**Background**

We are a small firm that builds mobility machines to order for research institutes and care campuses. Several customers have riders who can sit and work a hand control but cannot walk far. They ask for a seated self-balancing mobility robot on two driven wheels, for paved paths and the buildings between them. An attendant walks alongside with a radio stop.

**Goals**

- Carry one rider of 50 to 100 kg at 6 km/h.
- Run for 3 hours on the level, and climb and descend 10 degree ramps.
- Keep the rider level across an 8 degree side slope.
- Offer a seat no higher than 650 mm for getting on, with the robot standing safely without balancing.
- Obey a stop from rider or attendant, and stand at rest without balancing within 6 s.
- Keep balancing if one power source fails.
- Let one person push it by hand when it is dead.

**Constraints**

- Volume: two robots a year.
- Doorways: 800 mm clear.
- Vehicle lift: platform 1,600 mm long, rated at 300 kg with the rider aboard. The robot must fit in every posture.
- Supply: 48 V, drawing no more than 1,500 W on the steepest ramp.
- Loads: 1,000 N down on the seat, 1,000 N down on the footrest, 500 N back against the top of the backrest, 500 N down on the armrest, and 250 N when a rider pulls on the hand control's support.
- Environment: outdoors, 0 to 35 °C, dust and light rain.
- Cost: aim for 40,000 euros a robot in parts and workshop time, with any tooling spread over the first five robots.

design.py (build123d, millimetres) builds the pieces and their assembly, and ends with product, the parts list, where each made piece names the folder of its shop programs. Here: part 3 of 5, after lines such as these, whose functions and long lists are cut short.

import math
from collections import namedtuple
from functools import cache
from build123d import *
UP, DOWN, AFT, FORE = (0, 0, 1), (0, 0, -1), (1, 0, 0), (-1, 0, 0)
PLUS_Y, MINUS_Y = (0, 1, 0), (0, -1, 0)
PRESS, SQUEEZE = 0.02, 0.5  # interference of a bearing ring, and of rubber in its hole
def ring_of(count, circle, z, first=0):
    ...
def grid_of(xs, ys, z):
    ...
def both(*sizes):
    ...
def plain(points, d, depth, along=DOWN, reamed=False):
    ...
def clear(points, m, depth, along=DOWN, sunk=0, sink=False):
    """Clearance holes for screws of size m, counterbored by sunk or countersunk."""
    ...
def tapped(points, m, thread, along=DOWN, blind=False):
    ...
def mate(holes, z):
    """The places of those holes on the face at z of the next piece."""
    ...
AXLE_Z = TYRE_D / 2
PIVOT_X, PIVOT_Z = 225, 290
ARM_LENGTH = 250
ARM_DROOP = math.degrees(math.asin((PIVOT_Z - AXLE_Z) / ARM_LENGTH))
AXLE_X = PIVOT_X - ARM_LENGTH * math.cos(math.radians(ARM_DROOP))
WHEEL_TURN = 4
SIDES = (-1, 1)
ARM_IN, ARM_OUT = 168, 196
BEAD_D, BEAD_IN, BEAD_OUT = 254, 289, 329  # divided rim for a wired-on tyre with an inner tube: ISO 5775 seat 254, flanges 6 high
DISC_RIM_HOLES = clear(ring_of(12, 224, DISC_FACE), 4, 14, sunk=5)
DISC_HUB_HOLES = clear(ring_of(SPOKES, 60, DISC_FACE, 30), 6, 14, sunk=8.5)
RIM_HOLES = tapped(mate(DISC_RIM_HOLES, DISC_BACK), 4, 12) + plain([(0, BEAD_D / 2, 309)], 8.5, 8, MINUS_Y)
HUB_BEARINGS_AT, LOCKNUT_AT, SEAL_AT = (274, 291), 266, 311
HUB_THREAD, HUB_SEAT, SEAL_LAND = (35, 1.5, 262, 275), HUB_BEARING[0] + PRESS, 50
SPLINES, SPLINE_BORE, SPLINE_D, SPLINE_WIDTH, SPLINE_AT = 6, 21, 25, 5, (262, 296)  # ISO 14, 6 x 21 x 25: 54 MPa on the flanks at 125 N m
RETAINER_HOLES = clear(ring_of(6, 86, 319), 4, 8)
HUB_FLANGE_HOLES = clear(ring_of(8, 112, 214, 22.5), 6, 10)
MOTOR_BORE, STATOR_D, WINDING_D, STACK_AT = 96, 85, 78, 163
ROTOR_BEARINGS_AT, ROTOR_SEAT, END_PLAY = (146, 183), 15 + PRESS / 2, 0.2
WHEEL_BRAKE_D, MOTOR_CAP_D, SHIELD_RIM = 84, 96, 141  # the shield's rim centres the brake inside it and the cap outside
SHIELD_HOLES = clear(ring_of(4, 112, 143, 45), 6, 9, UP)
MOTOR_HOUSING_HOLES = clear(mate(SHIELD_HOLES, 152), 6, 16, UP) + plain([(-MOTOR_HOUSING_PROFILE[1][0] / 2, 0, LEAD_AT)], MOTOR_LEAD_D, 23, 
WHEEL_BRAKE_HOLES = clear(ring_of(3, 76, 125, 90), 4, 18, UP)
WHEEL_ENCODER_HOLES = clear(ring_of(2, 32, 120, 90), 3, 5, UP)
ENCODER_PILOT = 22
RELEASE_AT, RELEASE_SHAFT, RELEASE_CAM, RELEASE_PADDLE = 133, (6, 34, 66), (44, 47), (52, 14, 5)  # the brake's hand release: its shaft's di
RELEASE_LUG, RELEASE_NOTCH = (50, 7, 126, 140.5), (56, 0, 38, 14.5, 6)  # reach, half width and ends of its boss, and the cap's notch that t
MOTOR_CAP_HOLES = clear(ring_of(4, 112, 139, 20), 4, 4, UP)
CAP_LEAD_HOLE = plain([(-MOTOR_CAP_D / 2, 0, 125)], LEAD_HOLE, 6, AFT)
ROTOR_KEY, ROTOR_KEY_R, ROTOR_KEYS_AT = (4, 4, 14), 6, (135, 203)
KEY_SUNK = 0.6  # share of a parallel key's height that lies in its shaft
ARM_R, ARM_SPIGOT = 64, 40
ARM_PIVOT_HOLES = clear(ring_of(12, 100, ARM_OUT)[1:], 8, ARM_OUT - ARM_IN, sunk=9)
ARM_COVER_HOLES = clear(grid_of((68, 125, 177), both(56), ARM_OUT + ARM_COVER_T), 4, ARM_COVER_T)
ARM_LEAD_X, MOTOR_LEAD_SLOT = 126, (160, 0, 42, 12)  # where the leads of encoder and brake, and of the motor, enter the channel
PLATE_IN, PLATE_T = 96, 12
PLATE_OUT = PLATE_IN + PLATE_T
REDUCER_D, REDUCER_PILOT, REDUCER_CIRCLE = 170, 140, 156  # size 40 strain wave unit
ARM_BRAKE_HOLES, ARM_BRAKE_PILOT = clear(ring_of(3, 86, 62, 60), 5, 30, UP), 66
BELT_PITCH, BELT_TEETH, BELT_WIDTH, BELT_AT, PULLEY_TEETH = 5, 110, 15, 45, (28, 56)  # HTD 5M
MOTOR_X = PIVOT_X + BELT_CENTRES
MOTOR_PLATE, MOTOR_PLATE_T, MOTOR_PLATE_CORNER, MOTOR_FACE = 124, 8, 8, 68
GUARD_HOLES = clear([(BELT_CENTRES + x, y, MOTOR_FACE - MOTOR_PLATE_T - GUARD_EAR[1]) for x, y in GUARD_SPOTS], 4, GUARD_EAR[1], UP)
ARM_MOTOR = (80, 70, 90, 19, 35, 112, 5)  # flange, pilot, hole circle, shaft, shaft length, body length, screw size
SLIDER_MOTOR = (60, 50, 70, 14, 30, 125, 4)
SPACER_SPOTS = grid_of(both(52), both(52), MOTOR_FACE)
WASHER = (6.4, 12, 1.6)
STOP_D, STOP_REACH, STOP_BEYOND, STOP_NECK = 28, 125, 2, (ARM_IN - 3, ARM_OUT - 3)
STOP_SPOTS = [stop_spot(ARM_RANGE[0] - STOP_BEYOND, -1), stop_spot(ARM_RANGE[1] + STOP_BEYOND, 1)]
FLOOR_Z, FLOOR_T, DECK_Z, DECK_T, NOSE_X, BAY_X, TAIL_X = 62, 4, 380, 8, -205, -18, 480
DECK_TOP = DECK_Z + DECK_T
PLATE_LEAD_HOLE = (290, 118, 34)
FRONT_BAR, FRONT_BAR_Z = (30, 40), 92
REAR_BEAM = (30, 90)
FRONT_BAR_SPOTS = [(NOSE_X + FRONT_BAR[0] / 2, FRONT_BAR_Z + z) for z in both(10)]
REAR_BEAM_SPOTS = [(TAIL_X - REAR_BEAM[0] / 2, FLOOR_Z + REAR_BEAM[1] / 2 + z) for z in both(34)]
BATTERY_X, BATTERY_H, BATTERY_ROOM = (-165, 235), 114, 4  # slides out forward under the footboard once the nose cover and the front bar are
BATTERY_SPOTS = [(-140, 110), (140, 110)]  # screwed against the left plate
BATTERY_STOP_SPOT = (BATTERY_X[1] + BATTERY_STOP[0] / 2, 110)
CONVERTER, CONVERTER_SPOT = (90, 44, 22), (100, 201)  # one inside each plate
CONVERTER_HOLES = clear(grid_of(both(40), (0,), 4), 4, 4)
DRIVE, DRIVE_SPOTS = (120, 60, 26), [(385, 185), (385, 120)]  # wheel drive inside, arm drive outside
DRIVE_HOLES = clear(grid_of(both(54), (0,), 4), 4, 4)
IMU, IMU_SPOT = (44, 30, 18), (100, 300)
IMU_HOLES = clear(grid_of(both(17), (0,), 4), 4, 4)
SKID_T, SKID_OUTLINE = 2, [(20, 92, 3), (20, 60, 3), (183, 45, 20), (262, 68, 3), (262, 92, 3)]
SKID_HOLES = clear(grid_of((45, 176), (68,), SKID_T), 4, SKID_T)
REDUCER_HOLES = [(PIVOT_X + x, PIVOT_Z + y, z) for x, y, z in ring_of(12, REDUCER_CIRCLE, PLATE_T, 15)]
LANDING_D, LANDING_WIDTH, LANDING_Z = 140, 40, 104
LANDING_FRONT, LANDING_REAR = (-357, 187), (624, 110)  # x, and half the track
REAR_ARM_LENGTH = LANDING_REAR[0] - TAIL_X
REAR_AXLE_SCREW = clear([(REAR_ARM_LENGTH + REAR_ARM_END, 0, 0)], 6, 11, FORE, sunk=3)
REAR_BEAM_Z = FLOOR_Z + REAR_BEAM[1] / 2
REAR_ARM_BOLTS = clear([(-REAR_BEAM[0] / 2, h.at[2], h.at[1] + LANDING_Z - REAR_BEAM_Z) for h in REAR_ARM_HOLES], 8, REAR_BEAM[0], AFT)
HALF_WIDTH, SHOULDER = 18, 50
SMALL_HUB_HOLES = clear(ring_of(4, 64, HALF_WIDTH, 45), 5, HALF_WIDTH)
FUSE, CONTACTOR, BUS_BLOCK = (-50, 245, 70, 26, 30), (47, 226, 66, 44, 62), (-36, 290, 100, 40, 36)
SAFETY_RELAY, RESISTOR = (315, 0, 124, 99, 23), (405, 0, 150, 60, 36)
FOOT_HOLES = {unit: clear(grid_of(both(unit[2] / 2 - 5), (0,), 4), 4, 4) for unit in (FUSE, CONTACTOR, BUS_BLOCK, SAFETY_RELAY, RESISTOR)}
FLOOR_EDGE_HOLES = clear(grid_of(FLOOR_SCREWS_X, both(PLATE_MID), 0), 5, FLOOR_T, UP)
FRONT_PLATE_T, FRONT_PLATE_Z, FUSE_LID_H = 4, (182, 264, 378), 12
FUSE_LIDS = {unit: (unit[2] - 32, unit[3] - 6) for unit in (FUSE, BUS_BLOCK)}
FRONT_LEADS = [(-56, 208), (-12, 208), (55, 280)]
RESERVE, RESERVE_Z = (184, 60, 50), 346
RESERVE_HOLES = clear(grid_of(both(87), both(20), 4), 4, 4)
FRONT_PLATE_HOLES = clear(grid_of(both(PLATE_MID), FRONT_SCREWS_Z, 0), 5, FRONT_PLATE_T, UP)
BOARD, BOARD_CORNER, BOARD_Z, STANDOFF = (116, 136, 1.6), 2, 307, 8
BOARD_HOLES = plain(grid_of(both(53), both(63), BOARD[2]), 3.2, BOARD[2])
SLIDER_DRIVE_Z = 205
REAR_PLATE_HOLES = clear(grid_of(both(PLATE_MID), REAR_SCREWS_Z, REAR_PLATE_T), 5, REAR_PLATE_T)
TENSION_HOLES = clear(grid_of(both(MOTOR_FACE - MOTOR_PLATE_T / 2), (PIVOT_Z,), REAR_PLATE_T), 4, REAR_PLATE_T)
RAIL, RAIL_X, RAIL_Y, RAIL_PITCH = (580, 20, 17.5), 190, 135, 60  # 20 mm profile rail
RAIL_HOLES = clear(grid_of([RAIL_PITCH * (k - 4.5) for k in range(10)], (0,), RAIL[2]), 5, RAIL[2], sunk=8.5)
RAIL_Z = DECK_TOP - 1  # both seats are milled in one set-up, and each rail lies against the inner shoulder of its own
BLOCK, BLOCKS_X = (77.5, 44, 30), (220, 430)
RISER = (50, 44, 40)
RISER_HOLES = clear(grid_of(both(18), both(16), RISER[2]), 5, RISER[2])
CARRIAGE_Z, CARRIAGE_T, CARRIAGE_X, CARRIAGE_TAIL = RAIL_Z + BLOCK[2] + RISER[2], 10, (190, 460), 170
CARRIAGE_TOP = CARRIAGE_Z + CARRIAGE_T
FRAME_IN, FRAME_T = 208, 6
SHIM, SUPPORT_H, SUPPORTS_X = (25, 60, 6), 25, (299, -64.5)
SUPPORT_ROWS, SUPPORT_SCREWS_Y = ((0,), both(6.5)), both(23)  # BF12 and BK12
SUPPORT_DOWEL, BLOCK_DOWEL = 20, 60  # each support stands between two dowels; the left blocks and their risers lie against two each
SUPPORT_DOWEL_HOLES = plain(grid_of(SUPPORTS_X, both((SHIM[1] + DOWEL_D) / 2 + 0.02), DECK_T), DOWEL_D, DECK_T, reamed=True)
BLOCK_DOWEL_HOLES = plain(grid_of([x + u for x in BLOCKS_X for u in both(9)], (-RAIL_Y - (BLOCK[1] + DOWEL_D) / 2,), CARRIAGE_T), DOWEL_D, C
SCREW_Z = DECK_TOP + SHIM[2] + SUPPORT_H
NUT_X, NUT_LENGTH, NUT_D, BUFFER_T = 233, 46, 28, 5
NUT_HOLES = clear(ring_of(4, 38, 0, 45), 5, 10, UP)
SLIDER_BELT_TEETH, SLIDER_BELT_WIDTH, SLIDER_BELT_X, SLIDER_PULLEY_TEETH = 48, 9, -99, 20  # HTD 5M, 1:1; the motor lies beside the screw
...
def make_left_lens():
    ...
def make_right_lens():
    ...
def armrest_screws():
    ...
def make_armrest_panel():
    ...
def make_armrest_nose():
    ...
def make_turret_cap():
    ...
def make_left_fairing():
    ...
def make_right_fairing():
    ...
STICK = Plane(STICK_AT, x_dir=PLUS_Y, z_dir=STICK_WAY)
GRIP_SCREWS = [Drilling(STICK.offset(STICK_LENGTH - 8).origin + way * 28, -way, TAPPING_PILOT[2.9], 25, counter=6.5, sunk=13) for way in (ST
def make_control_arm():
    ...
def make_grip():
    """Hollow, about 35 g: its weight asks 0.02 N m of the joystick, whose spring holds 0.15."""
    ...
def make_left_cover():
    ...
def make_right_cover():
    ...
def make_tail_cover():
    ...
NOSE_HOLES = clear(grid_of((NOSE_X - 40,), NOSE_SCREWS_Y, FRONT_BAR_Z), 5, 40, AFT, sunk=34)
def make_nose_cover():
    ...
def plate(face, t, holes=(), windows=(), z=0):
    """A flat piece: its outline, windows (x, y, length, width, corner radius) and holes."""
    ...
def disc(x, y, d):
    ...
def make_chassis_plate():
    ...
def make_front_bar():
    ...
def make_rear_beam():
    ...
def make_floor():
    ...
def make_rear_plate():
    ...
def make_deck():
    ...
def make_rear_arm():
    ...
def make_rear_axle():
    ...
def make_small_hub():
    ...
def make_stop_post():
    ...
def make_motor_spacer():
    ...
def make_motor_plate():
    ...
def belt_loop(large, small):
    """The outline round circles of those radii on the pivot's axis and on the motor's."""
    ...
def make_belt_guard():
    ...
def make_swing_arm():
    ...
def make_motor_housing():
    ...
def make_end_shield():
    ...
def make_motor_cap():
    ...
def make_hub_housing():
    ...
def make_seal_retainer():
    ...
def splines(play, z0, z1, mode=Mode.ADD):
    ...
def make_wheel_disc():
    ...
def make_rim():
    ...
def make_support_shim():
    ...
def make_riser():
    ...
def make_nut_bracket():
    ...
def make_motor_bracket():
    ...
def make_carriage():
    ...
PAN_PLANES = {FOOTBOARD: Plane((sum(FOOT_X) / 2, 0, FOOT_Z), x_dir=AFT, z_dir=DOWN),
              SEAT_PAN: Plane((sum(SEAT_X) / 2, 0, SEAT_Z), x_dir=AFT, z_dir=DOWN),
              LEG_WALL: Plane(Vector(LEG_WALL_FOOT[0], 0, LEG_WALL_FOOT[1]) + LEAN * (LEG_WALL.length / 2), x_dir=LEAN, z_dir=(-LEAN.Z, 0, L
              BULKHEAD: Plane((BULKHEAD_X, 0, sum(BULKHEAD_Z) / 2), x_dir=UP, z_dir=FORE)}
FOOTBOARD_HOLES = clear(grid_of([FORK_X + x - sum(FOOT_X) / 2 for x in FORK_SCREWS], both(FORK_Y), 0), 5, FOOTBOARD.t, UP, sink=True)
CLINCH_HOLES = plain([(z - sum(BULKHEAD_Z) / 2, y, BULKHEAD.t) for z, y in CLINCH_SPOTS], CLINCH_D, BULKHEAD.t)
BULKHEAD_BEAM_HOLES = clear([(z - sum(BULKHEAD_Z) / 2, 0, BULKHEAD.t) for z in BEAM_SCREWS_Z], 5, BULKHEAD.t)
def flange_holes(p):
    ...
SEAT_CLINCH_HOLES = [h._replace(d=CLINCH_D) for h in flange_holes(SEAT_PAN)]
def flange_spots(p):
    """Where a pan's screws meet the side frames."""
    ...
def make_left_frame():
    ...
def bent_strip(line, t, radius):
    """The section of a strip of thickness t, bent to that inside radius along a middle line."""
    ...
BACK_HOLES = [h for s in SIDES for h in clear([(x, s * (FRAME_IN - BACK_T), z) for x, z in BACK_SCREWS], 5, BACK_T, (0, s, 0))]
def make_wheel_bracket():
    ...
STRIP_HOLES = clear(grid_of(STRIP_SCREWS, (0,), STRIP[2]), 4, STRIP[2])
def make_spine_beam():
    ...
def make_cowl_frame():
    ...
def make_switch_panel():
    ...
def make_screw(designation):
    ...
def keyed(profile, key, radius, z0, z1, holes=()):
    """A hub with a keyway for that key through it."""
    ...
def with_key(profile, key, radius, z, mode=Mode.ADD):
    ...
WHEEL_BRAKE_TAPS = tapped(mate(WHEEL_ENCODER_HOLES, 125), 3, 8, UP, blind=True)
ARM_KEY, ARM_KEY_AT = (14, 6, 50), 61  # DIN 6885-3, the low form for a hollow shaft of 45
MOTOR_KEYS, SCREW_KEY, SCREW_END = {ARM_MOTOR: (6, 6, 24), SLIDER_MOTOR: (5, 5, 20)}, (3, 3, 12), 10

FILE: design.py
REDUCER_TAPS = tapped(ring_of(12, REDUCER_CIRCLE, PLATE_OUT, 15), 8, 18, UP) + tapped(mate(ARM_BRAKE_HOLES, 92), 5, 13, UP)
OUTPUT_TAPS = tapped(ring_of(12, 100, ARM_IN), 8, 19)
HEAD_TAPS = tapped(grid_of(both(12), (0,), 0), 3, 8)
BLOCK_TAPS = tapped(mate(RISER_HOLES, BLOCK[2]), 5, 7)
BATTERY_TAPS = tapped([(x, -PLATE_IN, z) for x, z in BATTERY_SPOTS], 6, 12, PLUS_Y)  # blind bosses of its case
SUPPORT_FOOT = 31
SUPPORT_HOLES = [clear([(y, SUPPORT_FOOT - SUPPORT_H, u) for u in rows for y in SUPPORT_SCREWS_Y], 6, SUPPORT_FOOT, MINUS_Y) for rows in SUPPORT_ROWS]


def make_wheel_reducer():
    return turned([(24.1, 192), (MOTOR_BORE - 0.05, 192), (MOTOR_BORE - 0.05, ARM_OUT), (126, ARM_OUT), (126, 204), (87.95, 204), (87.95, 254), (30.1, 254), (30.1, 250), (60.1, 250), (60.1, 221.5), (24.1, 221.5),
                   (24.1, 220.2), (36.1, 220.2), (36.1, 214.8), (24.1, 214.8)],
                  clear(mate(HUB_FLANGE_HOLES, 204), 6, 8))


def make_wheel_reducer_input():
    return keyed([(12, 192), (24, 192), (24, 215), (36, 215), (36, 220), (24, 220), (24, 222), (0, 222), (0, 214), (12, 214)], ROTOR_KEY, ROTOR_KEY_R, 192, 214)


def make_wheel_reducer_output():
    play = 0.04
    with BuildPart() as part:
        turn([(0, 222.5), (60, 222.5), (60, 249.8), (30, 249.8), (30, 260), (SPLINE_BORE - play, 260), (SPLINE_BORE - play, 295), (0, 295)])
        splines(play, 260, 294)
    return part.part


def make_wheel_brake():
    (reach, half, z0, z1), (shaft, inner, _), d = RELEASE_LUG, RELEASE_SHAFT, WHEEL_BRAKE_D - 0.05
    with BuildPart() as part:
        turn([(ENCODER_PILOT, 125), (d, 125), (d, 143), (25, 143), (25, 141), (65, 141), (65, 135), (25, 135), (25, 127.5), (ENCODER_PILOT, 127.5)])
        block(d / 2 - 2, reach, -half, half, z0, z1)
        rod((inner - 0.1, 0, RELEASE_AT), AFT, shaft + 0.1, reach, Mode.SUBTRACT)
        block(RELEASE_CAM[0] - 0.1, RELEASE_CAM[1] + 0.1, -1.05, 5.5, RELEASE_AT - 1.05, RELEASE_AT + 5.5, Mode.SUBTRACT)  # the cam's quarter turn
        drill(WHEEL_BRAKE_HOLES + WHEEL_BRAKE_TAPS)
    return part.part


def make_release_lever():
    """A quarter turn lifts the brake's armature and stays there, so that the dead robot can be pushed."""
    (shaft, inner, outer), (length, width, t) = RELEASE_SHAFT, RELEASE_PADDLE
    with BuildPart() as part:
        rod((inner, 0, RELEASE_AT), AFT, shaft, outer - inner)
        block(*RELEASE_CAM, 0, 5, RELEASE_AT - 1, RELEASE_AT + 1)
        add(lengthwise(oval((length - width) / 2, RELEASE_AT, length, width), outer, outer + t))
    return part.part


def make_wheel_brake_disc():
    return keyed([(12, 128), (24, 128), (24, 135.2), (64, 135.2), (64, 140.8), (24, 140.8), (24, 142.5), (12, 142.5)], ROTOR_KEY, ROTOR_KEY_R, 128, 143)


def make_arm_reducer():
    return turned([(45.1, 94.5), (ARM_BRAKE_PILOT, 94.5), (ARM_BRAKE_PILOT, 92), (110, 92), (110, PLATE_IN + 2), (REDUCER_PILOT - 0.05, PLATE_IN + 2), (REDUCER_PILOT - 0.05, PLATE_OUT), (REDUCER_D, PLATE_OUT), (REDUCER_D, 158),
                   (120.1, 158), (120.1, 152), (128.1, 152), (128.1, 112), (45.1, 112)], REDUCER_TAPS)


def make_arm_reducer_output():
    return turned([(100.2, 112.2), (128, 112.2), (128, 151.8), (120, 151.8), (120, ARM_IN), (ARM_SPIGOT - 0.05, ARM_IN), (ARM_SPIGOT - 0.05, 172), (32, 172), (32, 160), (45.1, 160), (45.1, 136), (100.2, 136)], OUTPUT_TAPS)


def make_wave_generator():
    return with_key([(32, 34), (45, 34), (45, 112.4), (100, 112.4), (100, 135.6), (45, 135.6), (45, 159), (32, 159)], ARM_KEY, 22.5, ARM_KEY_AT, Mode.SUBTRACT)


def make_arm_brake():
    pilot = ARM_BRAKE_PILOT - 0.05
    return turned([(59, 62), (100, 62), (100, 92), (pilot, 92), (pilot, 94), (59, 94), (59, 86), (77, 86), (77, 78), (59, 78)], ARM_BRAKE_HOLES)


def make_arm_brake_disc():
    return keyed([(45, 64), (58, 64), (58, 78.2), (76, 78.2), (76, 85.8), (58, 85.8), (58, 90), (45, 90)], ARM_KEY, 22.5, 64, 90)


def pulley_d(teeth):
    return teeth * BELT_PITCH / math.pi - 1.14


Pulley = namedtuple("Pulley", "teeth bore key flanged belt at screw")  # the belt's width and middle; the set screw's size and length
PULLEYS = {"Motor pulley": Pulley(PULLEY_TEETH[0], ARM_MOTOR[3], MOTOR_KEYS[ARM_MOTOR], True, BELT_WIDTH, BELT_AT, (5, 10)),
           "Input pulley": Pulley(PULLEY_TEETH[1], 45, ARM_KEY, False, BELT_WIDTH, BELT_AT, (5, 10)),
           "Slider pulley": Pulley(SLIDER_PULLEY_TEETH, SLIDER_MOTOR[3], MOTOR_KEYS[SLIDER_MOTOR], True, SLIDER_BELT_WIDTH, SLIDER_BELT_X, (4, 6)),
           "Screw pulley": Pulley(SLIDER_PULLEY_TEETH, SCREW_END, SCREW_KEY, True, SLIDER_BELT_WIDTH, SLIDER_BELT_X, (4, 6))}


def pulley_screw(name):
    p = PULLEYS[name]
    return tapped([(-p.bore / 2 - p.screw[1], 0, p.at)], p.screw[0], p.screw[1] + 0.5, AFT)


def make_pulley(name):
    p = PULLEYS[name]
    d, z0, z1 = pulley_d(p.teeth), p.at - p.belt / 2 - 1.5, p.at + p.belt / 2 + 1.5
    with BuildPart() as part:
        add(upright(disc(0, 0, d).cut(*(disc(x, y, 3.1) for x, y, _ in ring_of(p.teeth, d - 1.1, 0))).face(), z0, z1))
        for z in (z0 - 2, z1) if p.flanged else ():
            rod((0, 0, z), UP, d + 6, 2)
        rod((0, 0, z0 - 2), UP, p.bore, z1 - z0 + 4, Mode.SUBTRACT)
        block(0, p.bore / 2 + (1 - KEY_SUNK) * p.key[1] + 0.2, -p.key[0] / 2, p.key[0] / 2, z0 - 2, z1 + 2, Mode.SUBTRACT)
        rod(pulley_screw(name)[0].at, FORE, p.screw[0] + 0.5, 40, Mode.SUBTRACT)
        drill(pulley_screw(name))
    return part.part


def make_slider_belt():
    back, face = (oval(SLIDER_MOTOR_Y / 2, 0, d - SLIDER_MOTOR_Y, d) for d in (pulley_d(SLIDER_PULLEY_TEETH) + t for t in (3.6, 0)))
    return plate(back - face, SLIDER_BELT_WIDTH, z=SLIDER_BELT_X - SLIDER_BELT_WIDTH / 2)


def make_belt():
    back, face = (belt_loop(*(pulley_d(n) / 2 + t for n in PULLEY_TEETH[::-1])) for t in (1.8, 0))
    return plate(back - face, BELT_WIDTH, z=BELT_AT - BELT_WIDTH / 2)


def servo_holes(size):
    return clear(ring_of(4, size[2], 8, 45), size[6], 8)


def make_servo(size):
    flange, pilot, _, shaft, _, length, _ = size
    with BuildPart() as part:
        extrude(window(0, 0, flange, flange, 4), 8)
        rod((0, 0, 0), DOWN, pilot - 0.05, 3)
        with BuildSketch():
            RegularPolygon(flange / 2 - 0.5, 8, major_radius=False, rotation=22.5)
        extrude(amount=length - 24)
        rod((0, 0, length - 24), UP, flange - 26, 24)  # encoder
        for y in both(9):
            block(flange / 2 - 16, flange / 2 - 2, y - 7, y + 7, length - 24, length - 8)  # keyed sockets
        turn([(0, -3), (shaft + 0.1, -3), (shaft + 0.1, 10), (40.1, 10), (40.1, 60), (0, 60)], 0, Mode.SUBTRACT)
        drill(servo_holes(size))
    return part.part


def make_servo_shaft(size):
    shaft, reach = size[3:5]
    profile = [(0, -reach), (shaft, -reach), (shaft, 10.2), (40, 10.2), (40, 59.8), (0, 59.8)]
    return with_key(profile, MOTOR_KEYS[size], shaft / 2, MOTOR_KEYS[size][2] / 2 + 2 - reach)


def make_read_head():
    return plate(window(0, 0, *HEAD[:2], 2), HEAD[2], HEAD_TAPS, z=-HEAD[2])


def rail_section(play):
    w, h = RAIL[1] / 2 + play, RAIL[2] + play
    half = [(w, 0, 0), (w, 6, 0), (w - 3, 9, 0), (w - 3, 11, 0), (w, 14, 0), (w, h, 0)]
    return outline(half + [(-y, z, r) for y, z, r in half[::-1]])


def make_rail():
    with BuildPart() as part:
        add(lengthwise(rail_section(0), -RAIL[0] / 2, RAIL[0] / 2))
        drill(RAIL_HOLES)
    return part.part


def make_guide_block():
    length, width, height = BLOCK
    with BuildPart() as part:
        block(-RISER[0] / 2, RISER[0] / 2, -width / 2, width / 2, 4.6, height)
        block(-length / 2, length / 2, 1 - width / 2, width / 2 - 1, 4.6, height - 1)
        add(lengthwise(rail_section(0.04), -length, length), mode=Mode.SUBTRACT)
        drill(BLOCK_TAPS)
    return part.part


SUPPORT_T = (20, 25)
THREAD_X = (SUPPORTS_X[1] + SUPPORT_T[1] / 2, SUPPORTS_X[0] - SUPPORT_T[0] / 2)


def make_ball_screw():
    x0, x1 = THREAD_X
    profile = [(0, x0 - 55), (SCREW_END, x0 - 55), (SCREW_END, x0 - 34), (12, x0 - 34), (12, x0), (16, x0), (16, x1), (10, x1), (10, x1 + 19), (0, x1 + 19)]
    return with_key(profile, SCREW_KEY, SCREW_END / 2, SLIDER_BELT_X, Mode.SUBTRACT)


def make_ball_nut():
    return turned([(16.1, 0), (48, 0), (48, 10), (NUT_D - 0.04, 10), (NUT_D - 0.04, NUT_LENGTH), (16.1, NUT_LENGTH)], NUT_HOLES)


def make_support(k):
    with BuildPart() as part:
        block(-30, 30, -SUPPORT_H, SUPPORT_FOOT - SUPPORT_H, -SUPPORT_T[k] / 2, SUPPORT_T[k] / 2)
        block(-17, 17, 0, 18, -SUPPORT_T[k] / 2, SUPPORT_T[k] / 2)
        Hole(9.05, 20)
        Cylinder(12.05, 10.2, mode=Mode.SUBTRACT)
        drill(SUPPORT_HOLES[k])
    return part.part


def make_support_ring(k):
    bore, half = (10 - PRESS / 2, 12.01)[k], SUPPORT_T[k] / 2
    return turned([(bore, -half), (15, -half), (18, -half + 2), (18, -5), (24, -5), (24, 5), (18, 5), (18, half - 2), (15, half), (bore, half)], edge=0)


SCREW_NUT_X = (THREAD_X[0] - SUPPORT_T[1] - 8, THREAD_X[0] - SUPPORT_T[1])


def make_screw_locknut():
    x0, x1 = SCREW_NUT_X
    with BuildPart() as part:
        add(ring_nut(12, 19, x1 - x0 - 1, x1 - 1))
        turn(tube(12, 15, x1 - 1, x1), 0)
    return part.part


SOCKET_H = 6


def unit(length, width, height, holes, sockets=(), lid=None):
    """A cased unit with a mounting ear at each end, keyed sockets or studs (x, y) on top, and perhaps a lid that stands out through its panel."""
    with BuildPart() as part:
        extrude(window(0, 0, length, width, 3), 4)
        extrude(window(0, 0, length - 24, width, 3), height)
        for x, y in sockets:
            extrude(window(x, y, 11, 11, 2, height), SOCKET_H)
        if lid:
            extrude(window(0, 0, *lid, 3), -FUSE_LID_H)
        drill(holes)
    return part.part


DRIVE_SOCKETS = {name: (16 * k - 40, 0) for k, name in enumerate(("supply", "bus in", "bus out", "input", "encoder", "motor"))}
CONVERTER_SOCKETS = [(x, 0) for x in (-20, 0, 20)]
FUSE_STUDS, CONTACTOR_STUDS, IMU_SOCKETS = [(x, 0) for x in (-15, 15, 0)], [(x, y) for x in both(12) for y in both(12)], [(0, 0)]
BUS_SOCKETS = [(x, y) for x in (-30, -15, 0, 15, 30) for y in both(11)]
COMPUTER_SOCKETS = [(x, 35) for x in (-36, -18, 0, 18, 36)]
SEAT_BOX_SOCKETS = [(x, y) for x in (-48, -24, 0, 24, 48) for y in both(12)]
RELAY_SOCKETS, RESISTOR_SOCKETS = [(0, -35)], [(-20, 18)]


def make_drive():
    return unit(*DRIVE, DRIVE_HOLES, DRIVE_SOCKETS.values())


BATTERY_SOCKETS = {name: (-60, FRONT_LEADS[k][0] + y, FLOOR_Z + BATTERY_H + 4) for name, k, y in (("plus", 0, -7), ("minus", 0, 7), ("signal", 1, -7), ("charge", 1, 7))}
RESERVE_SOCKETS = {name: (-FRONT_LEADS[2][0] + x, -RESERVE[1] / 2 - SOCKET_H, z) for name, x, z in (("plus", -7, 41), ("minus", 7, 41), ("converter", -7, 27), ("signal", 7, 27))}


def make_battery():
    with BuildPart() as part:
        add(across(window(sum(BATTERY_X) / 2, FLOOR_Z + BATTERY_H / 2, BATTERY_X[1] - BATTERY_X[0], BATTERY_H, 10), -PLATE_IN, PLATE_IN - BATTERY_ROOM))
        for x, y, z in BATTERY_SOCKETS.values():
            add(upright(window(x, y, 12, 12, 2), FLOOR_Z + BATTERY_H, z))
        drill(BATTERY_TAPS)
    return part.part


def make_reserve_battery():
    with BuildPart() as part:
        add(unit(*RESERVE, RESERVE_HOLES))
        for x, y, z in RESERVE_SOCKETS.values():
            add(across(window(x, z, 11, 11, 2), y, y + SOCKET_H))
    return part.part


def make_chain_end():
    length, width, height = CHAIN
    with BuildPart() as part:
        block(0, length, -width / 2, width / 2, 0, height)
        block(0, length, 1.5 - width / 2, width / 2 - 1.5, 2, height, Mode.SUBTRACT)
        drill(CHAIN_HOLES)
    return part.part


def make_lamp():
    return turned(tube(0, LAMP[0], -LAMP[1], 0))


def make_standoff():
    with BuildPart() as part:
        with BuildSketch():
            RegularPolygon(2.75, 6, major_radius=False)
        extrude(amount=STANDOFF)
        rod((0, 0, 0), DOWN, 3, 5)
        rod((0, 0, STANDOFF), DOWN, 3, 6.5, Mode.SUBTRACT)
    return part.part


def make_cushion():
    with BuildPart() as part:
        extrude(window(0, 0, *CUSHION[:2], 40), CUSHION[2])
        fillet(part.edges().group_by(Axis.Z)[-1], 22)
    return part.part


def make_lap_belt():
    (x, z), (width, t) = ANCHOR_SPOT, WEBBING
    y, low, top = FRAME_IN - ANCHOR[2] - t / 2, z + 10, SEAT_Z + CUSHION[2] + t / 2
    with BuildPart() as part:
        add(lengthwise(bent_strip([(-y, low), (-y, top), (y, top), (y, low)], t, WEBBING_BEND), x - width / 2, x + width / 2))
    return part.part


def make_anchor_plate():
    width, height, t = ANCHOR
    return plate(window(0, height / 2 - ANCHOR_EYE, width, height, 5), t, clear([(0, 0, t)], 8, t))


def make_buckle():
    return plate(window(0, 0, *BUCKLE[:2], 8), BUCKLE[2])


def make_joystick():
    with BuildPart() as part:
        turn(tube(0, 24, -18, 0), 0.5)
        with Locations((0, 0, -4)):
            Sphere(7.05, mode=Mode.SUBTRACT)
    return part.part


def make_stick():
    with BuildPart() as part:
        with Locations((0, 0, -4)):
            Sphere(7)
        rod((0, 0, 0), UP, 9, STICK_LENGTH)
        drill(plain([(0, 5, STICK_LENGTH - 8)], 3, 3.4, MINUS_Y) + plain([(-5, 0, STICK_LENGTH - 8)], 3, 3.4, AFT))  # the grip's screws end in these
    return part.part


def make_stop_button():
    return turned([(0, -STOP_BUTTON_TAIL), (20, -STOP_BUTTON_TAIL), (20, -16), (22, -16), (22, 0), (29, 0), (29, 6), (20, 6), (20, 12), (36, 12), (36, 19), (24, 24), (0, 24)])


def ring_nut(d, flats, t, top):
    with BuildPart() as part:
        with BuildSketch(Plane.XY.offset(top)):
            RegularPolygon(flats / 2, 6, major_radius=False)
            Circle(d / 2, mode=Mode.SUBTRACT)
        extrude(amount=-t)
    return part.part


def make_stop_button_nut():
    return ring_nut(22, 27, 5, -POD_FLOOR)


def make_switch_nut():
    return ring_nut(7, 10, 1.8, 1.8)


def make_port(name):
    _, d, bezel = PORTS[name]
    return turned([(0, -PORT_TAIL), (d - 2, -PORT_TAIL), (d - 2, -10), (d, -10), (d, 0), (bezel, 0), (bezel, 4), (0, 4)])


def make_port_nut(name):
    d = PORTS[name][1]
    return ring_nut(d, d + 4, PORT_NUT_T, -COVER_WALL)


def make_washer():
    return turned(tube(*WASHER[:2], 0, WASHER[2]), edge=0)


def make_push_switch():
    with BuildPart() as part:
        turn([(0, -14), (9.5, -14), (9.5, -STRIP[2]), (7, -STRIP[2]), (7, 3), (4, 3), (4, 8), (0, 8)], 0)
        for x in SWITCH_TAGS:
            block(x - 0.75, x + 0.75, -0.3, 0.3, -SWITCH_TAIL, -14)
    return part.part


def make_radio():
    with BuildPart() as part:
        extrude(window(0, 0, *RADIO[:2], 3), RADIO[2])
        chamfer(part.edges().group_by(Axis.Z)[-1], 1)
        rod((*RADIO_LAMP, RADIO[2]), UP, 6, 2.5)
        rod((*RADIO_SWITCH, RADIO[2]), UP, 7, 3)
        rod((*RADIO_SWITCH, RADIO[2] + 1), (-0.3, 0.1, 1), 3, 12)
    return part.part


def radio_plane():
    return on_skin("left", *RADIO_AT).offset(0.1)


def make_aerial():
    plane = radio_plane()
    root = plane.from_local_coords((0, RADIO[1] / 2, RADIO[2] / 2))
    path = Edge.make_spline([root + Vector(p) for p in AERIAL], tangents=[plane.y_dir, Vector(AERIAL[2]) - Vector(AERIAL[1])])
    with BuildPart() as part:
        sweep(Plane(root, z_dir=plane.y_dir) * disc(0, 0, 3.2), path)
        rod(path @ 0.97, path % 0.985, 5.5, 16)
    return part.part


def make_wheel_stator():
    return turned([(56, 154), (WINDING_D, 154), (WINDING_D, STACK_AT), (STATOR_D - 0.04, STACK_AT), (STATOR_D - 0.04, 182), (52, 182), (52, STACK_AT), (56, STACK_AT)])


def make_wheel_rotor():
    return turned(tube(25.04, 51, 162, 181))


def make_wheel_encoder():
    return turned([(17, 120), (40, 120), (40, 125), (ENCODER_PILOT - 0.03, 125), (ENCODER_PILOT - 0.03, 127), (17, 127)], WHEEL_ENCODER_HOLES)


def make_encoder_magnet():
    return turned(tube(8.04, 16, 118, 124.5))


def make_hub_seal():
    return turned([(50, SEAL_AT), (52, SEAL_AT), (53, SEAL_AT + 6), (62, SEAL_AT + 6), (62, SEAL_AT), (65 + SQUEEZE, SEAL_AT), (65 + SQUEEZE, SEAL_AT + 8), (50, SEAL_AT + 8)], edge=0)


def make_locknut():
    with BuildPart() as part:
        turn(tube(HUB_THREAD[0], 52, LOCKNUT_AT, HUB_BEARINGS_AT[0]), 1)
        with Locations((0, 0, LOCKNUT_AT)), PolarLocations(26, 4):
            Box(4, 5, 20, mode=Mode.SUBTRACT)
    return part.part


def make_hub_plug():
    return turned([(22, 324), (26 + SQUEEZE, 324), (26 + SQUEEZE, 334), (0, 334), (0, 332), (22, 332)])


def make_encoder_ring():
    return turned(tube(120.06, 150, 160, 167))


def make_stop_buffer():
    return turned(tube(16, STOP_D, *STOP_NECK))


def make_slider_buffer():
    return turned(tube(17, 28, 0, BUFFER_T))


def make_inertial_unit():
    return unit(*IMU, IMU_HOLES, IMU_SOCKETS)


def make_limit_switch():
    return plate(window(0, 0, *SENSOR[:2], 1), SENSOR[2], SENSOR_HOLES)


def make_fuse():
    return unit(*FUSE[2:], FOOT_HOLES[FUSE], FUSE_STUDS, FUSE_LIDS[FUSE])


def make_contactor():
    return unit(*CONTACTOR[2:], FOOT_HOLES[CONTACTOR], CONTACTOR_STUDS)


def make_bus_block():
    return unit(*BUS_BLOCK[2:], FOOT_HOLES[BUS_BLOCK], BUS_SOCKETS, FUSE_LIDS[BUS_BLOCK])


def make_safety_relay():
    return unit(*SAFETY_RELAY[2:], FOOT_HOLES[SAFETY_RELAY], RELAY_SOCKETS)


def make_braking_resistor():
    return unit(*RESISTOR[2:], FOOT_HOLES[RESISTOR], RESISTOR_SOCKETS)


def make_seat_box():
    return unit(*SEAT_BOX, SEAT_BOX_HOLES, SEAT_BOX_SOCKETS)


def make_converter():
    return unit(*CONVERTER, CONVERTER_HOLES, CONVERTER_SOCKETS)


def make_computer():
    return unit(*COMPUTER, COMPUTER_HOLES, COMPUTER_SOCKETS)


def make_port_plug():
    return turned([(0, -9), (PORT_D + SQUEEZE, -9), (PORT_D + SQUEEZE, -0.5), (14, -0.5), (14, -7), (0, -7)], edge=0)


def make_grommet(hole, wall):
    return turned([(hole - 3, -wall), (hole + SQUEEZE, -wall), (hole + SQUEEZE, 0), (hole + 4, 0), (hole + 4, 2), (hole - 3, 2)])


CLIP_HOLE = clear([(0, 0, 2 * CLIP_T)], 4, 2 * CLIP_T)


def make_cable_clip():
    eye, d = (-CLIP_WIDTH / 2, -CLIP_REACH, CLIP_BORE / 2 + CLIP_T), CLIP_BORE + 2 * CLIP_T
    with BuildPart() as part:
        block(-CLIP_WIDTH / 2, CLIP_WIDTH / 2, -CLIP_REACH, CLIP_WIDTH / 2, 0, 2 * CLIP_T)
        rod(eye, AFT, d, CLIP_WIDTH)
        rod(eye, AFT, CLIP_BORE, CLIP_WIDTH, Mode.SUBTRACT)
        drill(CLIP_HOLE)
    return part.part


# ================================================================ places: where a piece has a left and a right set, the left comes first
def outward(side, x, z, angle=0):
    """A frame on the robot's middle plane whose z axis points out to that side."""
    return Plane((x, 0, z), x_dir=(math.cos(math.radians(angle)), 0, math.sin(math.radians(angle))), z_dir=(0, side, 0)).location


def flat_side(y):
    """The place of a side view's plate, whose thickness runs from y toward the left."""
    return Plane.XZ.offset(-y).location


def pair(inner, t):
    return [flat_side(-inner), flat_side(inner + t)]


def endwise(x, z=0):
    return Plane((x, 0, z), x_dir=PLUS_Y, z_dir=AFT).location


def each(frames, *offsets):
    return [frame * offset for frame in frames for offset in offsets]


def heads(frames, holes):
    """Screws in those holes, each with its head on the hole's mouth or counterbore."""
    return each(frames, *(Plane(Vector(h.at) + Vector(h.along) * h.sunk, z_dir=-Vector(h.along)).location for h in holes))


def on_plates(spots, y, inward=False):
    """Places at those (x, height) on both sides at the distance y from the middle, pointing outward or inward."""
    return [Plane((x, s * y, z), x_dir=AFT, z_dir=(0, -s if inward else s, 0)).location for s in SIDES for x, z in spots]


def lift(*heights):
    return [Pos(0, 0, z) for z in heights]


def spots_of(holes):
    return [h.at[:2] for h in holes]


HERE, FLIP, CROSSWISE = [Location()], Rot(180, 0, 0), Rot(0, 0, 90)
PIVOTS = [outward(s, PIVOT_X, PIVOT_Z) for s in SIDES]
MOTORS = [outward(s, MOTOR_X, PIVOT_Z) for s in SIDES]
ARMS = [outward(s, PIVOT_X, PIVOT_Z, 180 + ARM_DROOP) for s in SIDES]
HUBS = each(ARMS, Pos(ARM_LENGTH, 0, 0))
WHEELS = [outward(s, AXLE_X, AXLE_Z, WHEEL_TURN) for s in SIDES]
LANDINGS = [outward(s, x, LANDING_Z, -30) * Pos(0, 0, y) for x, y in (LANDING_FRONT, LANDING_REAR) for s in SIDES]

STOPS = on_plates(STOP_SPOTS, 0)
DECK, FLOOR, CARRIAGE, REAR_PLATE = Pos(0, 0, DECK_Z), Pos(0, 0, FLOOR_Z - FLOOR_T), Pos(0, 0, CARRIAGE_Z), endwise(TAIL_X)
REAR_FACE = Plane((TAIL_X, 0, 0), x_dir=MINUS_Y, z_dir=FORE).location
BOARD_PLACE = REAR_FACE * Pos(0, BOARD_Z, STANDOFF)
REAR_ARM, REAR_BEAM_PLACE = outward(-1, TAIL_X, LANDING_Z), Pos(TAIL_X - REAR_BEAM[0] / 2, 0, REAR_BEAM_Z)
SPINDLE, SLIDER_ROTOR = endwise(0, SCREW_Z), Pos(0, SLIDER_MOTOR_Y, 0) * endwise(0, SCREW_Z)
FRONT_FACE = Plane((BAY_X - FRONT_PLATE_T, 0, 0), x_dir=MINUS_Y, z_dir=FORE).location
BLOCKS = [Pos(x, y, RAIL_Z) for y in both(RAIL_Y) for x in BLOCKS_X]
STRIP_PLACE = strip_plane(WALL + BOND).location
COMPUTER_PLACE = Plane((COMPUTER_X, 0, DECK_Z), x_dir=PLUS_Y, z_dir=DOWN).location
POSTS = {**{f"{hand} post {'ABCD'[k]}": (hand.lower(), *p) for hand in ("Left", "Right") for k, p in enumerate(SIDE_POCKETS)},
         **{f"Rear post {'ABCD'[k]}": ("rear", *p) for k, p in enumerate((s * y, z) for y, z in REAR_POCKETS for s in SIDES)}}
FRAME_OUT = FRAME_IN + FRAME_T


@cache
def places():
    switches, stop_button = each([STRIP_PLACE], *(Pos(u, 0, STRIP[2]) for u in STRIP_SWITCHES)), [Pos(*POD, POD_Z[1])]
    at = {name: HERE for name in ["Left shell", "Right shell", "Rear shell", "Cowl", "Left lens", "Right lens", "Armrest panel", "Armrest nose", "Left fairing", "Right fairing", "Control arm", "Grip",
                                  "Left cover", "Right cover", "Tail cover", "Nose cover", "Back plate", "Back pad", "Battery", "Aerial", "Left cowl foot", "Right cowl foot", "Stop pod", "Slider guard", *POSTS]}
    at |= {name: HUBS for name in ["Motor housing", "End shield", "Motor cap", "Rotor shaft", "Wheel stator", "Wheel rotor", "Wheel brake", "Wheel brake disc", "Wheel encoder", "Encoder magnet",
                                   "Wheel reducer", "Wheel reducer input", "Hub housing", "Seal retainer", "Hub seal", "Release lever"]}
    at |= {name: WHEELS for name in ["Wheel reducer output", "Hub shaft", "Locknut", "Hub plug", "Wheel disc", "Rim", "Tyre"]}
    at |= {name: PIVOTS for name in ["Arm reducer", "Wave generator", "Arm brake", "Arm brake disc", "Input pulley", "Belt", "Belt guard"]}
    at |= {name: ARMS for name in ["Arm reducer output", "Swing arm", "Arm cover", "Cable sleeve", "Encoder ring"]}
    at |= {name + part: on_plates([(x, PORT_WELL[1])], COVER_HALF - PORT_WELL_DEPTH)[1:] for name, (x, _, _) in PORTS.items() for part in ("", " nut")}
    at |= {
        "Valve": each(WHEELS, Plane((0, BEAD_D / 2, RIM_HOLES[-1].at[2]), z_dir=MINUS_Y).location),
        "Rotor key": each(HUBS, *(Pos(ROTOR_KEY_R, 0, z) for z in ROTOR_KEYS_AT)),
        "Rotor bearing inner": each(HUBS, *lift(*ROTOR_BEARINGS_AT)), "Rotor bearing outer": each(HUBS, *lift(*ROTOR_BEARINGS_AT)),
        "Hub bearing inner": each(HUBS, *lift(*HUB_BEARINGS_AT)), "Hub bearing outer": each(HUBS, *lift(*HUB_BEARINGS_AT)),
        "Input key": each(PIVOTS, Pos(22.5, 0, ARM_KEY_AT)),
        "Motor plate": MOTORS, "Motor pulley": MOTORS,
        "Arm servo": each(MOTORS, *lift(MOTOR_FACE)), "Arm servo shaft": each(MOTORS, *lift(MOTOR_FACE)),
        "Motor spacer": each(MOTORS, *(Pos(*p) for p in SPACER_SPOTS)),
        "Spacer washer": each(MOTORS, *(Pos(x, y, PLATE_OUT) for x, y, _ in SPACER_SPOTS)),
        "Stop post": STOPS, "Stop buffer": STOPS,
        "Chassis plate": pair(PLATE_IN, PLATE_T), "Skid": pair(PLATE_OUT, SKID_T), "Side panel": pair(DECK_HALF, PANEL_T),
        "Front bar": [Pos(NOSE_X + FRONT_BAR[0] / 2, 0, FRONT_BAR_Z)], "Rear beam": [REAR_BEAM_PLACE], "Floor": [FLOOR], "Deck": [DECK], "Rear plate": [REAR_PLATE],
        "Rear arm": [REAR_ARM], "Rear axle": [REAR_ARM * Pos(REAR_ARM_LENGTH, 0, 0)],
        "Servo drive": on_plates(DRIVE_SPOTS[:1], PLATE_IN, True) + on_plates(DRIVE_SPOTS[1:], PLATE_OUT) + [REAR_FACE * Pos(0, SLIDER_DRIVE_Z, 0)],
        "Inertial unit": on_plates([IMU_SPOT], PLATE_IN, True),
        **{name: [endwise(BAY_X) * Pos(*u[:2], 0)] for name, u in (("Fuse", FUSE), ("Contactor", CONTACTOR), ("Bus block", BUS_BLOCK))},
        **{name: [Pos(*u[:2], FLOOR_Z) * CROSSWISE] for name, u in (("Safety relay", SAFETY_RELAY), ("Braking resistor", RESISTOR))},
        "Front plate": [endwise(BAY_X - FRONT_PLATE_T)], "Reserve battery": [FRONT_FACE * Pos(0, RESERVE_Z, 0)], "Front grommet": [FRONT_FACE * Pos(-y, z, 0) for y, z in FRONT_LEADS],
        "Battery stop": on_plates([BATTERY_STOP_SPOT], PLATE_IN, True),
        "Converter": on_plates([CONVERTER_SPOT], PLATE_IN, True), "Brake board": [BOARD_PLACE],
        "Standoff": each([BOARD_PLACE], *(Pos(*p, -STANDOFF) for p in spots_of(BOARD_HOLES))),
        "Read head": [Pos(PIVOT_X, y, DECK_Z) for y in both(HEAD_Y)],
        "Rail": [Pos(RAIL_X, y, RAIL_Z) for y in both(RAIL_Y)], "Guide block": BLOCKS, "Riser": each(BLOCKS, *lift(BLOCK[2])),
        "Support shim": [Pos(x, 0, DECK_TOP) for x in SUPPORTS_X],
        "Floating support": [endwise(SUPPORTS_X[0], SCREW_Z)], "Floating ring": [endwise(SUPPORTS_X[0], SCREW_Z)],
        "Fixed support": [endwise(SUPPORTS_X[1], SCREW_Z)], "Fixed ring": [endwise(SUPPORTS_X[1], SCREW_Z)],
        "Support dowel": each([DECK], *(Pos(*p, 0) for p in spots_of(SUPPORT_DOWEL_HOLES))), "Block dowel": [Pos(*p, CARRIAGE_TOP - BLOCK_DOWEL) for p in spots_of(BLOCK_DOWEL_HOLES)],
        "Ball screw": [SPINDLE], "Screw locknut": [SPINDLE], "Screw pulley": [SPINDLE], "Screw key": [SPINDLE * Pos(SCREW_END / 2, 0, SLIDER_BELT_X)], "Slider belt": [SPINDLE], "Slider pulley": [SLIDER_ROTOR],
        "Ball nut": [endwise(NUT_X, SCREW_Z)], "Nut bracket": [endwise(NUT_X + 10, SCREW_Z)],
        "Slider buffer": [endwise(x, SCREW_Z) for x in (THREAD_X[0], THREAD_X[1] - BUFFER_T)],
        "Motor bracket": each([SLIDER_ROTOR], *lift(SLIDER_MOTOR_X - MOTOR_BRACKET[2])),
        "Slider servo": each([SLIDER_ROTOR], *lift(SLIDER_MOTOR_X)), "Slider servo shaft": each([SLIDER_ROTOR], *lift(SLIDER_MOTOR_X)),
        "Limit switch": [Pos(x, SENSOR_Y, DECK_TOP) * CROSSWISE for x in SENSORS_X], "Chain end": [Pos(x, CHAIN_Y, z) for x, z in CHAIN_ENDS], "Deck hatch": lift(DECK_TOP),
        "Carriage": [CARRIAGE], "Left frame": pair(FRAME_IN, FRAME_T)[:1], "Right frame": pair(FRAME_IN, FRAME_T)[1:],
        "Footboard": [PAN_PLANES[FOOTBOARD].location], "Seat pan": [PAN_PLANES[SEAT_PAN].location], "Leg wall": [PAN_PLANES[LEG_WALL].location], "Bulkhead": [PAN_PLANES[BULKHEAD].location],
        "Clinch nut": heads([PAN_PLANES[BULKHEAD].location], CLINCH_HOLES), "Seat pan nut": heads([PAN_PLANES[SEAT_PAN].location], SEAT_CLINCH_HOLES),
        "Footboard nut": on_plates(flange_spots(FOOTBOARD), FRAME_IN - FOOTBOARD.t, True),
        "Wheel bracket": pair(FORK_Y - FORK[1] / 2, FORK[1]), "Spine beam": [flat_side(BEAM_T / 2)],
        "Cowl frame": [STRIP_PLACE * Pos(0, 0, -COWL_FRAME[2])], "Switch panel": [STRIP_PLACE],
        "Push switch": switches, "Switch nut": switches, "Stop button": stop_button, "Stop button nut": stop_button,
        "Cushion": [Pos(sum(SEAT_X) / 2 - 12, 0, SEAT_Z)], "Computer": [COMPUTER_PLACE], "Seat box": [endwise(BULKHEAD_X, SEAT_BOX_Z)],
        "Lap belt": HERE, "Buckle": [Pos(ANCHOR_SPOT[0], 0, SEAT_Z + CUSHION[2] + WEBBING[1])],
        "Anchor plate": each(pair(FRAME_IN - ANCHOR[2], ANCHOR[2]), Pos(*ANCHOR_SPOT)), "Anchor nut": on_plates([ANCHOR_SPOT], FRAME_OUT),
        "Tail lens": [TAIL_LENS.location], "Lamp": [lamp_seat(patch).location for patch in ("left", "right", "rear")],
        "Turret cap": [Pos(*TURRET, TURRET_Z[1])], "Joystick": [STICK.location], "Stick": [STICK.location],
        "Radio": [radio_plane().location],
        "Screw cap": [post_seat(*spot).location for spot in POSTS.values()],
        "Port plug": [port_mouth(patch_of(s)).location for s in SIDES],
        "Plate grommet": on_plates([PLATE_LEAD_HOLE[:2]], PLATE_OUT), "Frame grommet": on_plates([CONTROL_LEAD], FRAME_OUT)[:1],
        "Lead grommet": each(ARMS, *heads([Pos(ARM_LENGTH, 0, 0)], CAP_LEAD_HOLE), Pos(ARM_LEAD_X, 0, ARM_IN) * FLIP), "Motor grommet": heads(HUBS, MOTOR_HOUSING_HOLES[-1:]),
        "Cable clip": [Pos(DECK_CLIP_X, CHAIN_Y + CLIP_REACH, DECK_TOP), Pos(CARRIAGE_CLIP_X, CHAIN_Y + CLIP_REACH, CARRIAGE_TOP), *on_plates(FRAME_CLIPS, FRAME_OUT)],
        "Small tyre": LANDINGS, "Small hub": each(LANDINGS, Location(), FLIP), "Inner spacer": LANDINGS, "Axle collar": LANDINGS, "Axle": each(LANDINGS, *lift(HALF_WIDTH)),
        "Small bearing inner": each(LANDINGS, Pos(0, 0, 8), FLIP * Pos(0, 0, 8)), "Small bearing outer": each(LANDINGS, Pos(0, 0, 8), FLIP * Pos(0, 0, 8)),
        "Lock nut": heads(each(LANDINGS, FLIP), SMALL_HUB_HOLES),
    }
    return at


@cache
def screws():
    """Each set of screws: its standard size, and its places. Machine screws and the small wheels' axles go in with medium threadlocker."""
    on = lambda name, holes: heads(places()[name], holes)
    flanges = lambda p: heads([PAN_PLANES[p].location], flange_holes(p))
    return {
        "Rim screw": ("ISO4762 M4x20", on("Wheel disc", DISC_RIM_HOLES)),
        "Wheel screw": ("ISO4762 M6x16", on("Wheel disc", DISC_HUB_HOLES)),
        "Retainer screw": ("ISO4762 M4x16", on("Seal retainer", RETAINER_HOLES)),
        "Hub screw": ("ISO4762 M6x30", on("Hub housing", HUB_FLANGE_HOLES)),
        "Shield screw": ("ISO4762 M6x35", on("End shield", SHIELD_HOLES)),
        "Wheel brake screw": ("ISO4762 M4x25", on("Wheel brake", WHEEL_BRAKE_HOLES)),
        "Encoder screw": ("ISO4762 M3x10", on("Wheel encoder", WHEEL_ENCODER_HOLES)),
        "Motor cap screw": ("ISO4762 M4x12", on("Motor cap", MOTOR_CAP_HOLES)),
        "Pivot screw": ("ISO4762 M8x35", on("Swing arm", ARM_PIVOT_HOLES)),
        "Arm cover screw": ("ISO7380 M4x10", on("Arm cover", ARM_COVER_HOLES)),
        "Reducer screw": ("ISO4762 M8x25", on_plates([p[:2] for p in REDUCER_HOLES], PLATE_IN, True)),
        "Arm brake screw": ("ISO4762 M5x40", on("Arm brake", ARM_BRAKE_HOLES)),
        "Input set screw": ("ISO4026 M5x10", on("Input pulley", pulley_screw("Input pulley"))),
        "Motor set screw": ("ISO4026 M5x10", on("Motor pulley", pulley_screw("Motor pulley"))),
        "Arm servo screw": ("ISO4762 M5x16", on("Arm servo", servo_holes(ARM_MOTOR))),
        "Spacer screw": ("ISO4762 M6x50", each(places()["Spacer washer"], *lift(WASHER[2]))),
        "Guard screw": ("ISO4762 M4x10", on("Belt guard", GUARD_HOLES)),
        "Clip screw": ("ISO7380 M4x8", on("Cable clip", CLIP_HOLE)),
        "Tension screw": ("ISO4762 M4x40", on("Rear plate", TENSION_HOLES)),
        "Stop screw": ("ISO4762 M10x30", on_plates(STOP_SPOTS, PLATE_IN, True)),
        "Front bar screw": ("ISO4762 M6x25", on_plates(FRONT_BAR_SPOTS, PLATE_OUT)),
        "Rear beam screw": ("ISO4762 M8x30", on_plates(REAR_BEAM_SPOTS, PLATE_OUT)),
        "Battery screw": ("ISO7380 M6x20", on_plates(BATTERY_SPOTS, PLATE_OUT)[:2]),
        "Skid screw": ("ISO7380 M4x10", on_plates(spots_of(SKID_HOLES), PLATE_OUT + SKID_T)),
        "Floor screw": ("ISO7380 M5x12", on("Floor", FLOOR_EDGE_HOLES)),
        "Power part screw": ("ISO4762 M4x8", on("Fuse", FOOT_HOLES[FUSE]) + on("Contactor", FOOT_HOLES[CONTACTOR]) + on("Bus block", FOOT_HOLES[BUS_BLOCK])),
        "Floor part screw": ("ISO4762 M4x8", on("Safety relay", FOOT_HOLES[SAFETY_RELAY]) + on("Braking resistor", FOOT_HOLES[RESISTOR])),
        "Reserve screw": ("ISO4762 M4x8", on("Reserve battery", RESERVE_HOLES)),
        "Front plate screw": ("ISO4762 M5x16", on("Front plate", FRONT_PLATE_HOLES)),
        "End stop screw": ("ISO7380 M6x20", on_plates([BATTERY_STOP_SPOT], PLATE_OUT)),
        "Converter screw": ("ISO4762 M4x10", on("Converter", CONVERTER_HOLES)),
        "Drive screw": ("ISO4762 M4x10", on("Servo drive", DRIVE_HOLES)),
        "Inertial unit screw": ("ISO4762 M4x10", on("Inertial unit", IMU_HOLES)),
        "Rear plate screw": ("ISO4762 M5x16", on("Rear plate", REAR_PLATE_HOLES)),
        "Board screw": ("ISO4762 M3x6", on("Brake board", BOARD_HOLES)),
        "Rear arm screw": ("ISO4762 M8x45", on("Rear beam", REAR_ARM_BOLTS)),
        "Rear axle screw": ("ISO4762 M6x20", on("Rear arm", REAR_AXLE_SCREW)),
        "Small hub screw": ("ISO7380 M5x45", heads(LANDINGS, SMALL_HUB_HOLES)),
        "Deck screw": ("ISO4762 M6x20", on("Deck", DECK_PLATE_HOLES)),
        "Bracket screw": ("ISO4762 M6x20", on("Deck", DECK_BRACKET_HOLES)),
        "Head screw": ("ISO4762 M3x14", on("Deck", DECK_HEAD_HOLES)),
        "Cover screw": ("TAPPING 4.2x19", on("Deck", DECK_COVER_HOLES)),
        "Panel screw": ("ISO7380 M3x8", on_plates(spots_of(PANEL_TOP_HOLES), COVER_HALF)),
        "Lap screw": ("TAPPING 2.9x9.5", on_plates(spots_of(PANEL_LAP_HOLES), COVER_HALF)),
        "Nose screw": ("ISO4762 M5x16", heads(HERE, NOSE_HOLES)),
        "Rail screw": ("ISO4762 M5x16", on("Rail", RAIL_HOLES)),
        "Support screw": ("ISO4762 M6x45", on("Floating support", SUPPORT_HOLES[0]) + on("Fixed support", SUPPORT_HOLES[1])),
        "Nut screw": ("ISO7380 M5x20", on("Ball nut", NUT_HOLES)),
        "Slider servo screw": ("ISO4762 M4x16", on("Slider servo", servo_holes(SLIDER_MOTOR))),
        "Switch screw": ("ISO4762 M3x10", on("Limit switch", SENSOR_HOLES)),
        "Block screw": ("ISO4762 M5x55", on("Carriage", CARRIAGE_BLOCK_HOLES)),
        "Nut bracket screw": ("ISO4762 M6x20", on("Carriage", CARRIAGE_NUT_HOLES)),
        "Carriage screw": ("ISO4762 M5x20", on_plates([(x, CARRIAGE_Z + CARRIAGE_T / 2) for x in CARRIAGE_SCREWS_X], FRAME_OUT)),
        "Footboard screw": ("ISO7380 M8x25", on_plates(flange_spots(FOOTBOARD), FRAME_OUT)),
        "Seat pan screw": ("ISO7380 M5x12", on_plates(flange_spots(SEAT_PAN), FRAME_OUT)),
        "Anchor screw": ("ISO7380 M8x25", on_plates([ANCHOR_SPOT], FRAME_IN - ANCHOR[2], True)),
        "Leg wall screw": ("ISO7380 M5x8", flanges(LEG_WALL)),
        "Bulkhead screw": ("ISO7380 M5x10", flanges(BULKHEAD)),
        "Back screw": ("ISO7380 M5x10", heads(HERE, BACK_HOLES)),
        "Wheel bracket screw": ("ISO10642 M5x16", on("Footboard", FOOTBOARD_HOLES)),
        "Beam screw": ("ISO4762 M5x12", on("Bulkhead", BULKHEAD_BEAM_HOLES)),
        "Computer screw": ("ISO4762 M5x10", on("Computer", COMPUTER_HOLES)),
        "Side post screw": ("ISO4762 M5x12", on_plates(SIDE_POCKETS, FRAME_OUT + POST_FLOOR)),
        "Rear post screw": ("ISO4762 M5x12", [post_foot(*spot).offset(POST_FLOOR).location for spot in POSTS.values() if spot[0] == "rear"]),
        "Fairing screw": ("TAPPING 4.2x19", on_plates(FAIRING_BOSSES, FRAME_IN, True)),
        "Armrest screw": ("TAPPING 4.2x19", on_plates(ARMREST_BOSSES["nose"] + ARMREST_BOSSES["panel"], FRAME_IN, True)[:5]),
        "Seam screw": ("TAPPING 2.9x16", heads(HERE, armrest_screws())),
        "Control screw": ("TAPPING 4.2x19", on_plates(CONTROL_SCREWS, FRAME_OUT)[:3]),
        "Grip screw": ("TAPPING 2.9x13", heads(HERE, GRIP_SCREWS)),
        "Slider set screw": ("ISO4026 M4x6", [place for name in ("Screw pulley", "Slider pulley") for place in on(name, pulley_screw(name))]),
        "Slider guard screw": ("ISO4762 M4x10", heads(HERE, HOOD_HOLES)),
        "Chain end screw": ("ISO4762 M3x8", on("Chain end", CHAIN_HOLES)),
        "Hatch screw": ("ISO7380 M4x8", on("Deck hatch", HATCH_HOLES)),
        "Seat box screw": ("ISO4762 M5x10", on("Seat box", SEAT_BOX_HOLES)),
        "Pod screw": ("TAPPING 4.2x19", on_plates(POD_SCREWS, FRAME_IN, True)[2:]),
        "Strip screw": ("ISO7380 M4x16", on("Switch panel", STRIP_HOLES)),
    }


def places_of(name):
    return screws()[name][1] if name in screws() else places()[name]


def placed(name, piece=None):
    """The copies of a piece; a set of screws is built from its standard size."""
    piece = piece or make_screw(screws()[name][0])
    return [place * piece for place in places_of(name)]


if __name__ == "__main__":
    assembly = Compound(children=[
        *placed("Left shell", make_left_shell()),  # Left shell
        *placed("Right shell", make_right_shell()),  # Right shell
        *placed("Rear shell", make_rear_shell()),  # Rear shell
        *placed("Cowl", make_cowl()),  # Cowl
        *placed("Armrest panel", make_armrest_panel()),  # Armrest panel
        *placed("Armrest nose", make_armrest_nose()),  # Armrest nose
        *placed("Turret cap", make_turret_cap()),  # Turret cap
        *placed("Left fairing", make_left_fairing()),  # Left fairing
        *placed("Right fairing", make_right_fairing()),  # Right fairing
        *placed("Control arm", make_control_arm()),  # Control arm
        *placed("Grip", make_grip()),  # Grip
        *placed("Left cover", make_left_cover()),  # Left cover
        *placed("Right cover", make_right_cover()),  # Right cover
        *placed("Tail cover", make_tail_cover()),  # Tail cover
        *placed("Nose cover", make_nose_cover()),  # Nose cover
        *placed("Belt guard", make_belt_guard()),  # Belt guard
        *placed("Left post A", make_left_post_a()),  # Left post A
        *placed("Left post B", make_left_post_b()),  # Left post B
        *placed("Left post C", make_left_post_c()),  # Left post C
        *placed("Left post D", make_left_post_d()),  # Left post D
        *placed("Right post A", make_right_post_a()),  # Right post A
        *placed("Right post B", make_right_post_b()),  # Right post B
        *placed("Right post C", make_right_post_c()),  # Right post C
        *placed("Right post D", make_right_post_d()),  # Right post D
        *placed("Rear post A", make_rear_post_a()),  # Rear post A
        *placed("Rear post B", make_rear_post_b()),  # Rear post B
        *placed("Rear post C", make_rear_post_c()),  # Rear post C
        *placed("Rear post D", make_rear_post_d()),  # Rear post D
        *placed("Screw cap", make_screw_cap()),  # Screw cap
        *placed("Tail lens", make_tail_lens()),  # Tail lens
        *placed("Left lens", make_left_lens()),  # Left lens
        *placed("Right lens", make_right_lens()),  # Right lens
        *placed("Switch panel", make_switch_panel()),  # Switch panel
        *placed("Chassis plate", make_chassis_plate()),  # Chassis plate
        *placed("Front bar", make_front_bar()),  # Front bar
        *placed("Rear beam", make_rear_beam()),  # Rear beam
        *placed("Floor", make_floor()),  # Floor
        *placed("Deck", make_deck()),  # Deck
        *placed("Rear plate", make_rear_plate()),  # Rear plate
        *placed("Rear arm", make_rear_arm()),  # Rear arm
        *placed("Rear axle", make_rear_axle()),  # Rear axle
        *placed("Motor plate", make_motor_plate()),  # Motor plate
        *placed("Motor spacer", make_motor_spacer()),  # Motor spacer
        *placed("Motor housing", make_motor_housing()),  # Motor housing
        *placed("End shield", make_end_shield()),  # End shield
        *placed("Motor cap", make_motor_cap()),  # Motor cap
        *placed("Hub housing", make_hub_housing()),  # Hub housing
        *placed("Seal retainer", make_seal_retainer()),  # Seal retainer
        *placed("Wheel disc", make_wheel_disc()),  # Wheel disc
        *placed("Rim", make_rim()),  # Rim
        *placed("Support shim", make_support_shim()),  # Support shim
        *placed("Riser", make_riser()),  # Riser
        *placed("Nut bracket", make_nut_bracket()),  # Nut bracket
        *placed("Motor bracket", make_motor_bracket()),  # Motor bracket
        *placed("Carriage", make_carriage()),  # Carriage
        *placed("Spine beam", make_spine_beam()),  # Spine beam
        *placed("Cowl frame", make_cowl_frame()),  # Cowl frame
        *placed("Wheel bracket", make_wheel_bracket()),  # Wheel bracket
        *placed("Swing arm", make_swing_arm()),  # Swing arm
        *placed("Stop post", make_stop_post()),  # Stop post
        *placed("Small hub", make_small_hub()),  # Small hub
        *placed("Left frame", make_left_frame()),  # Left frame
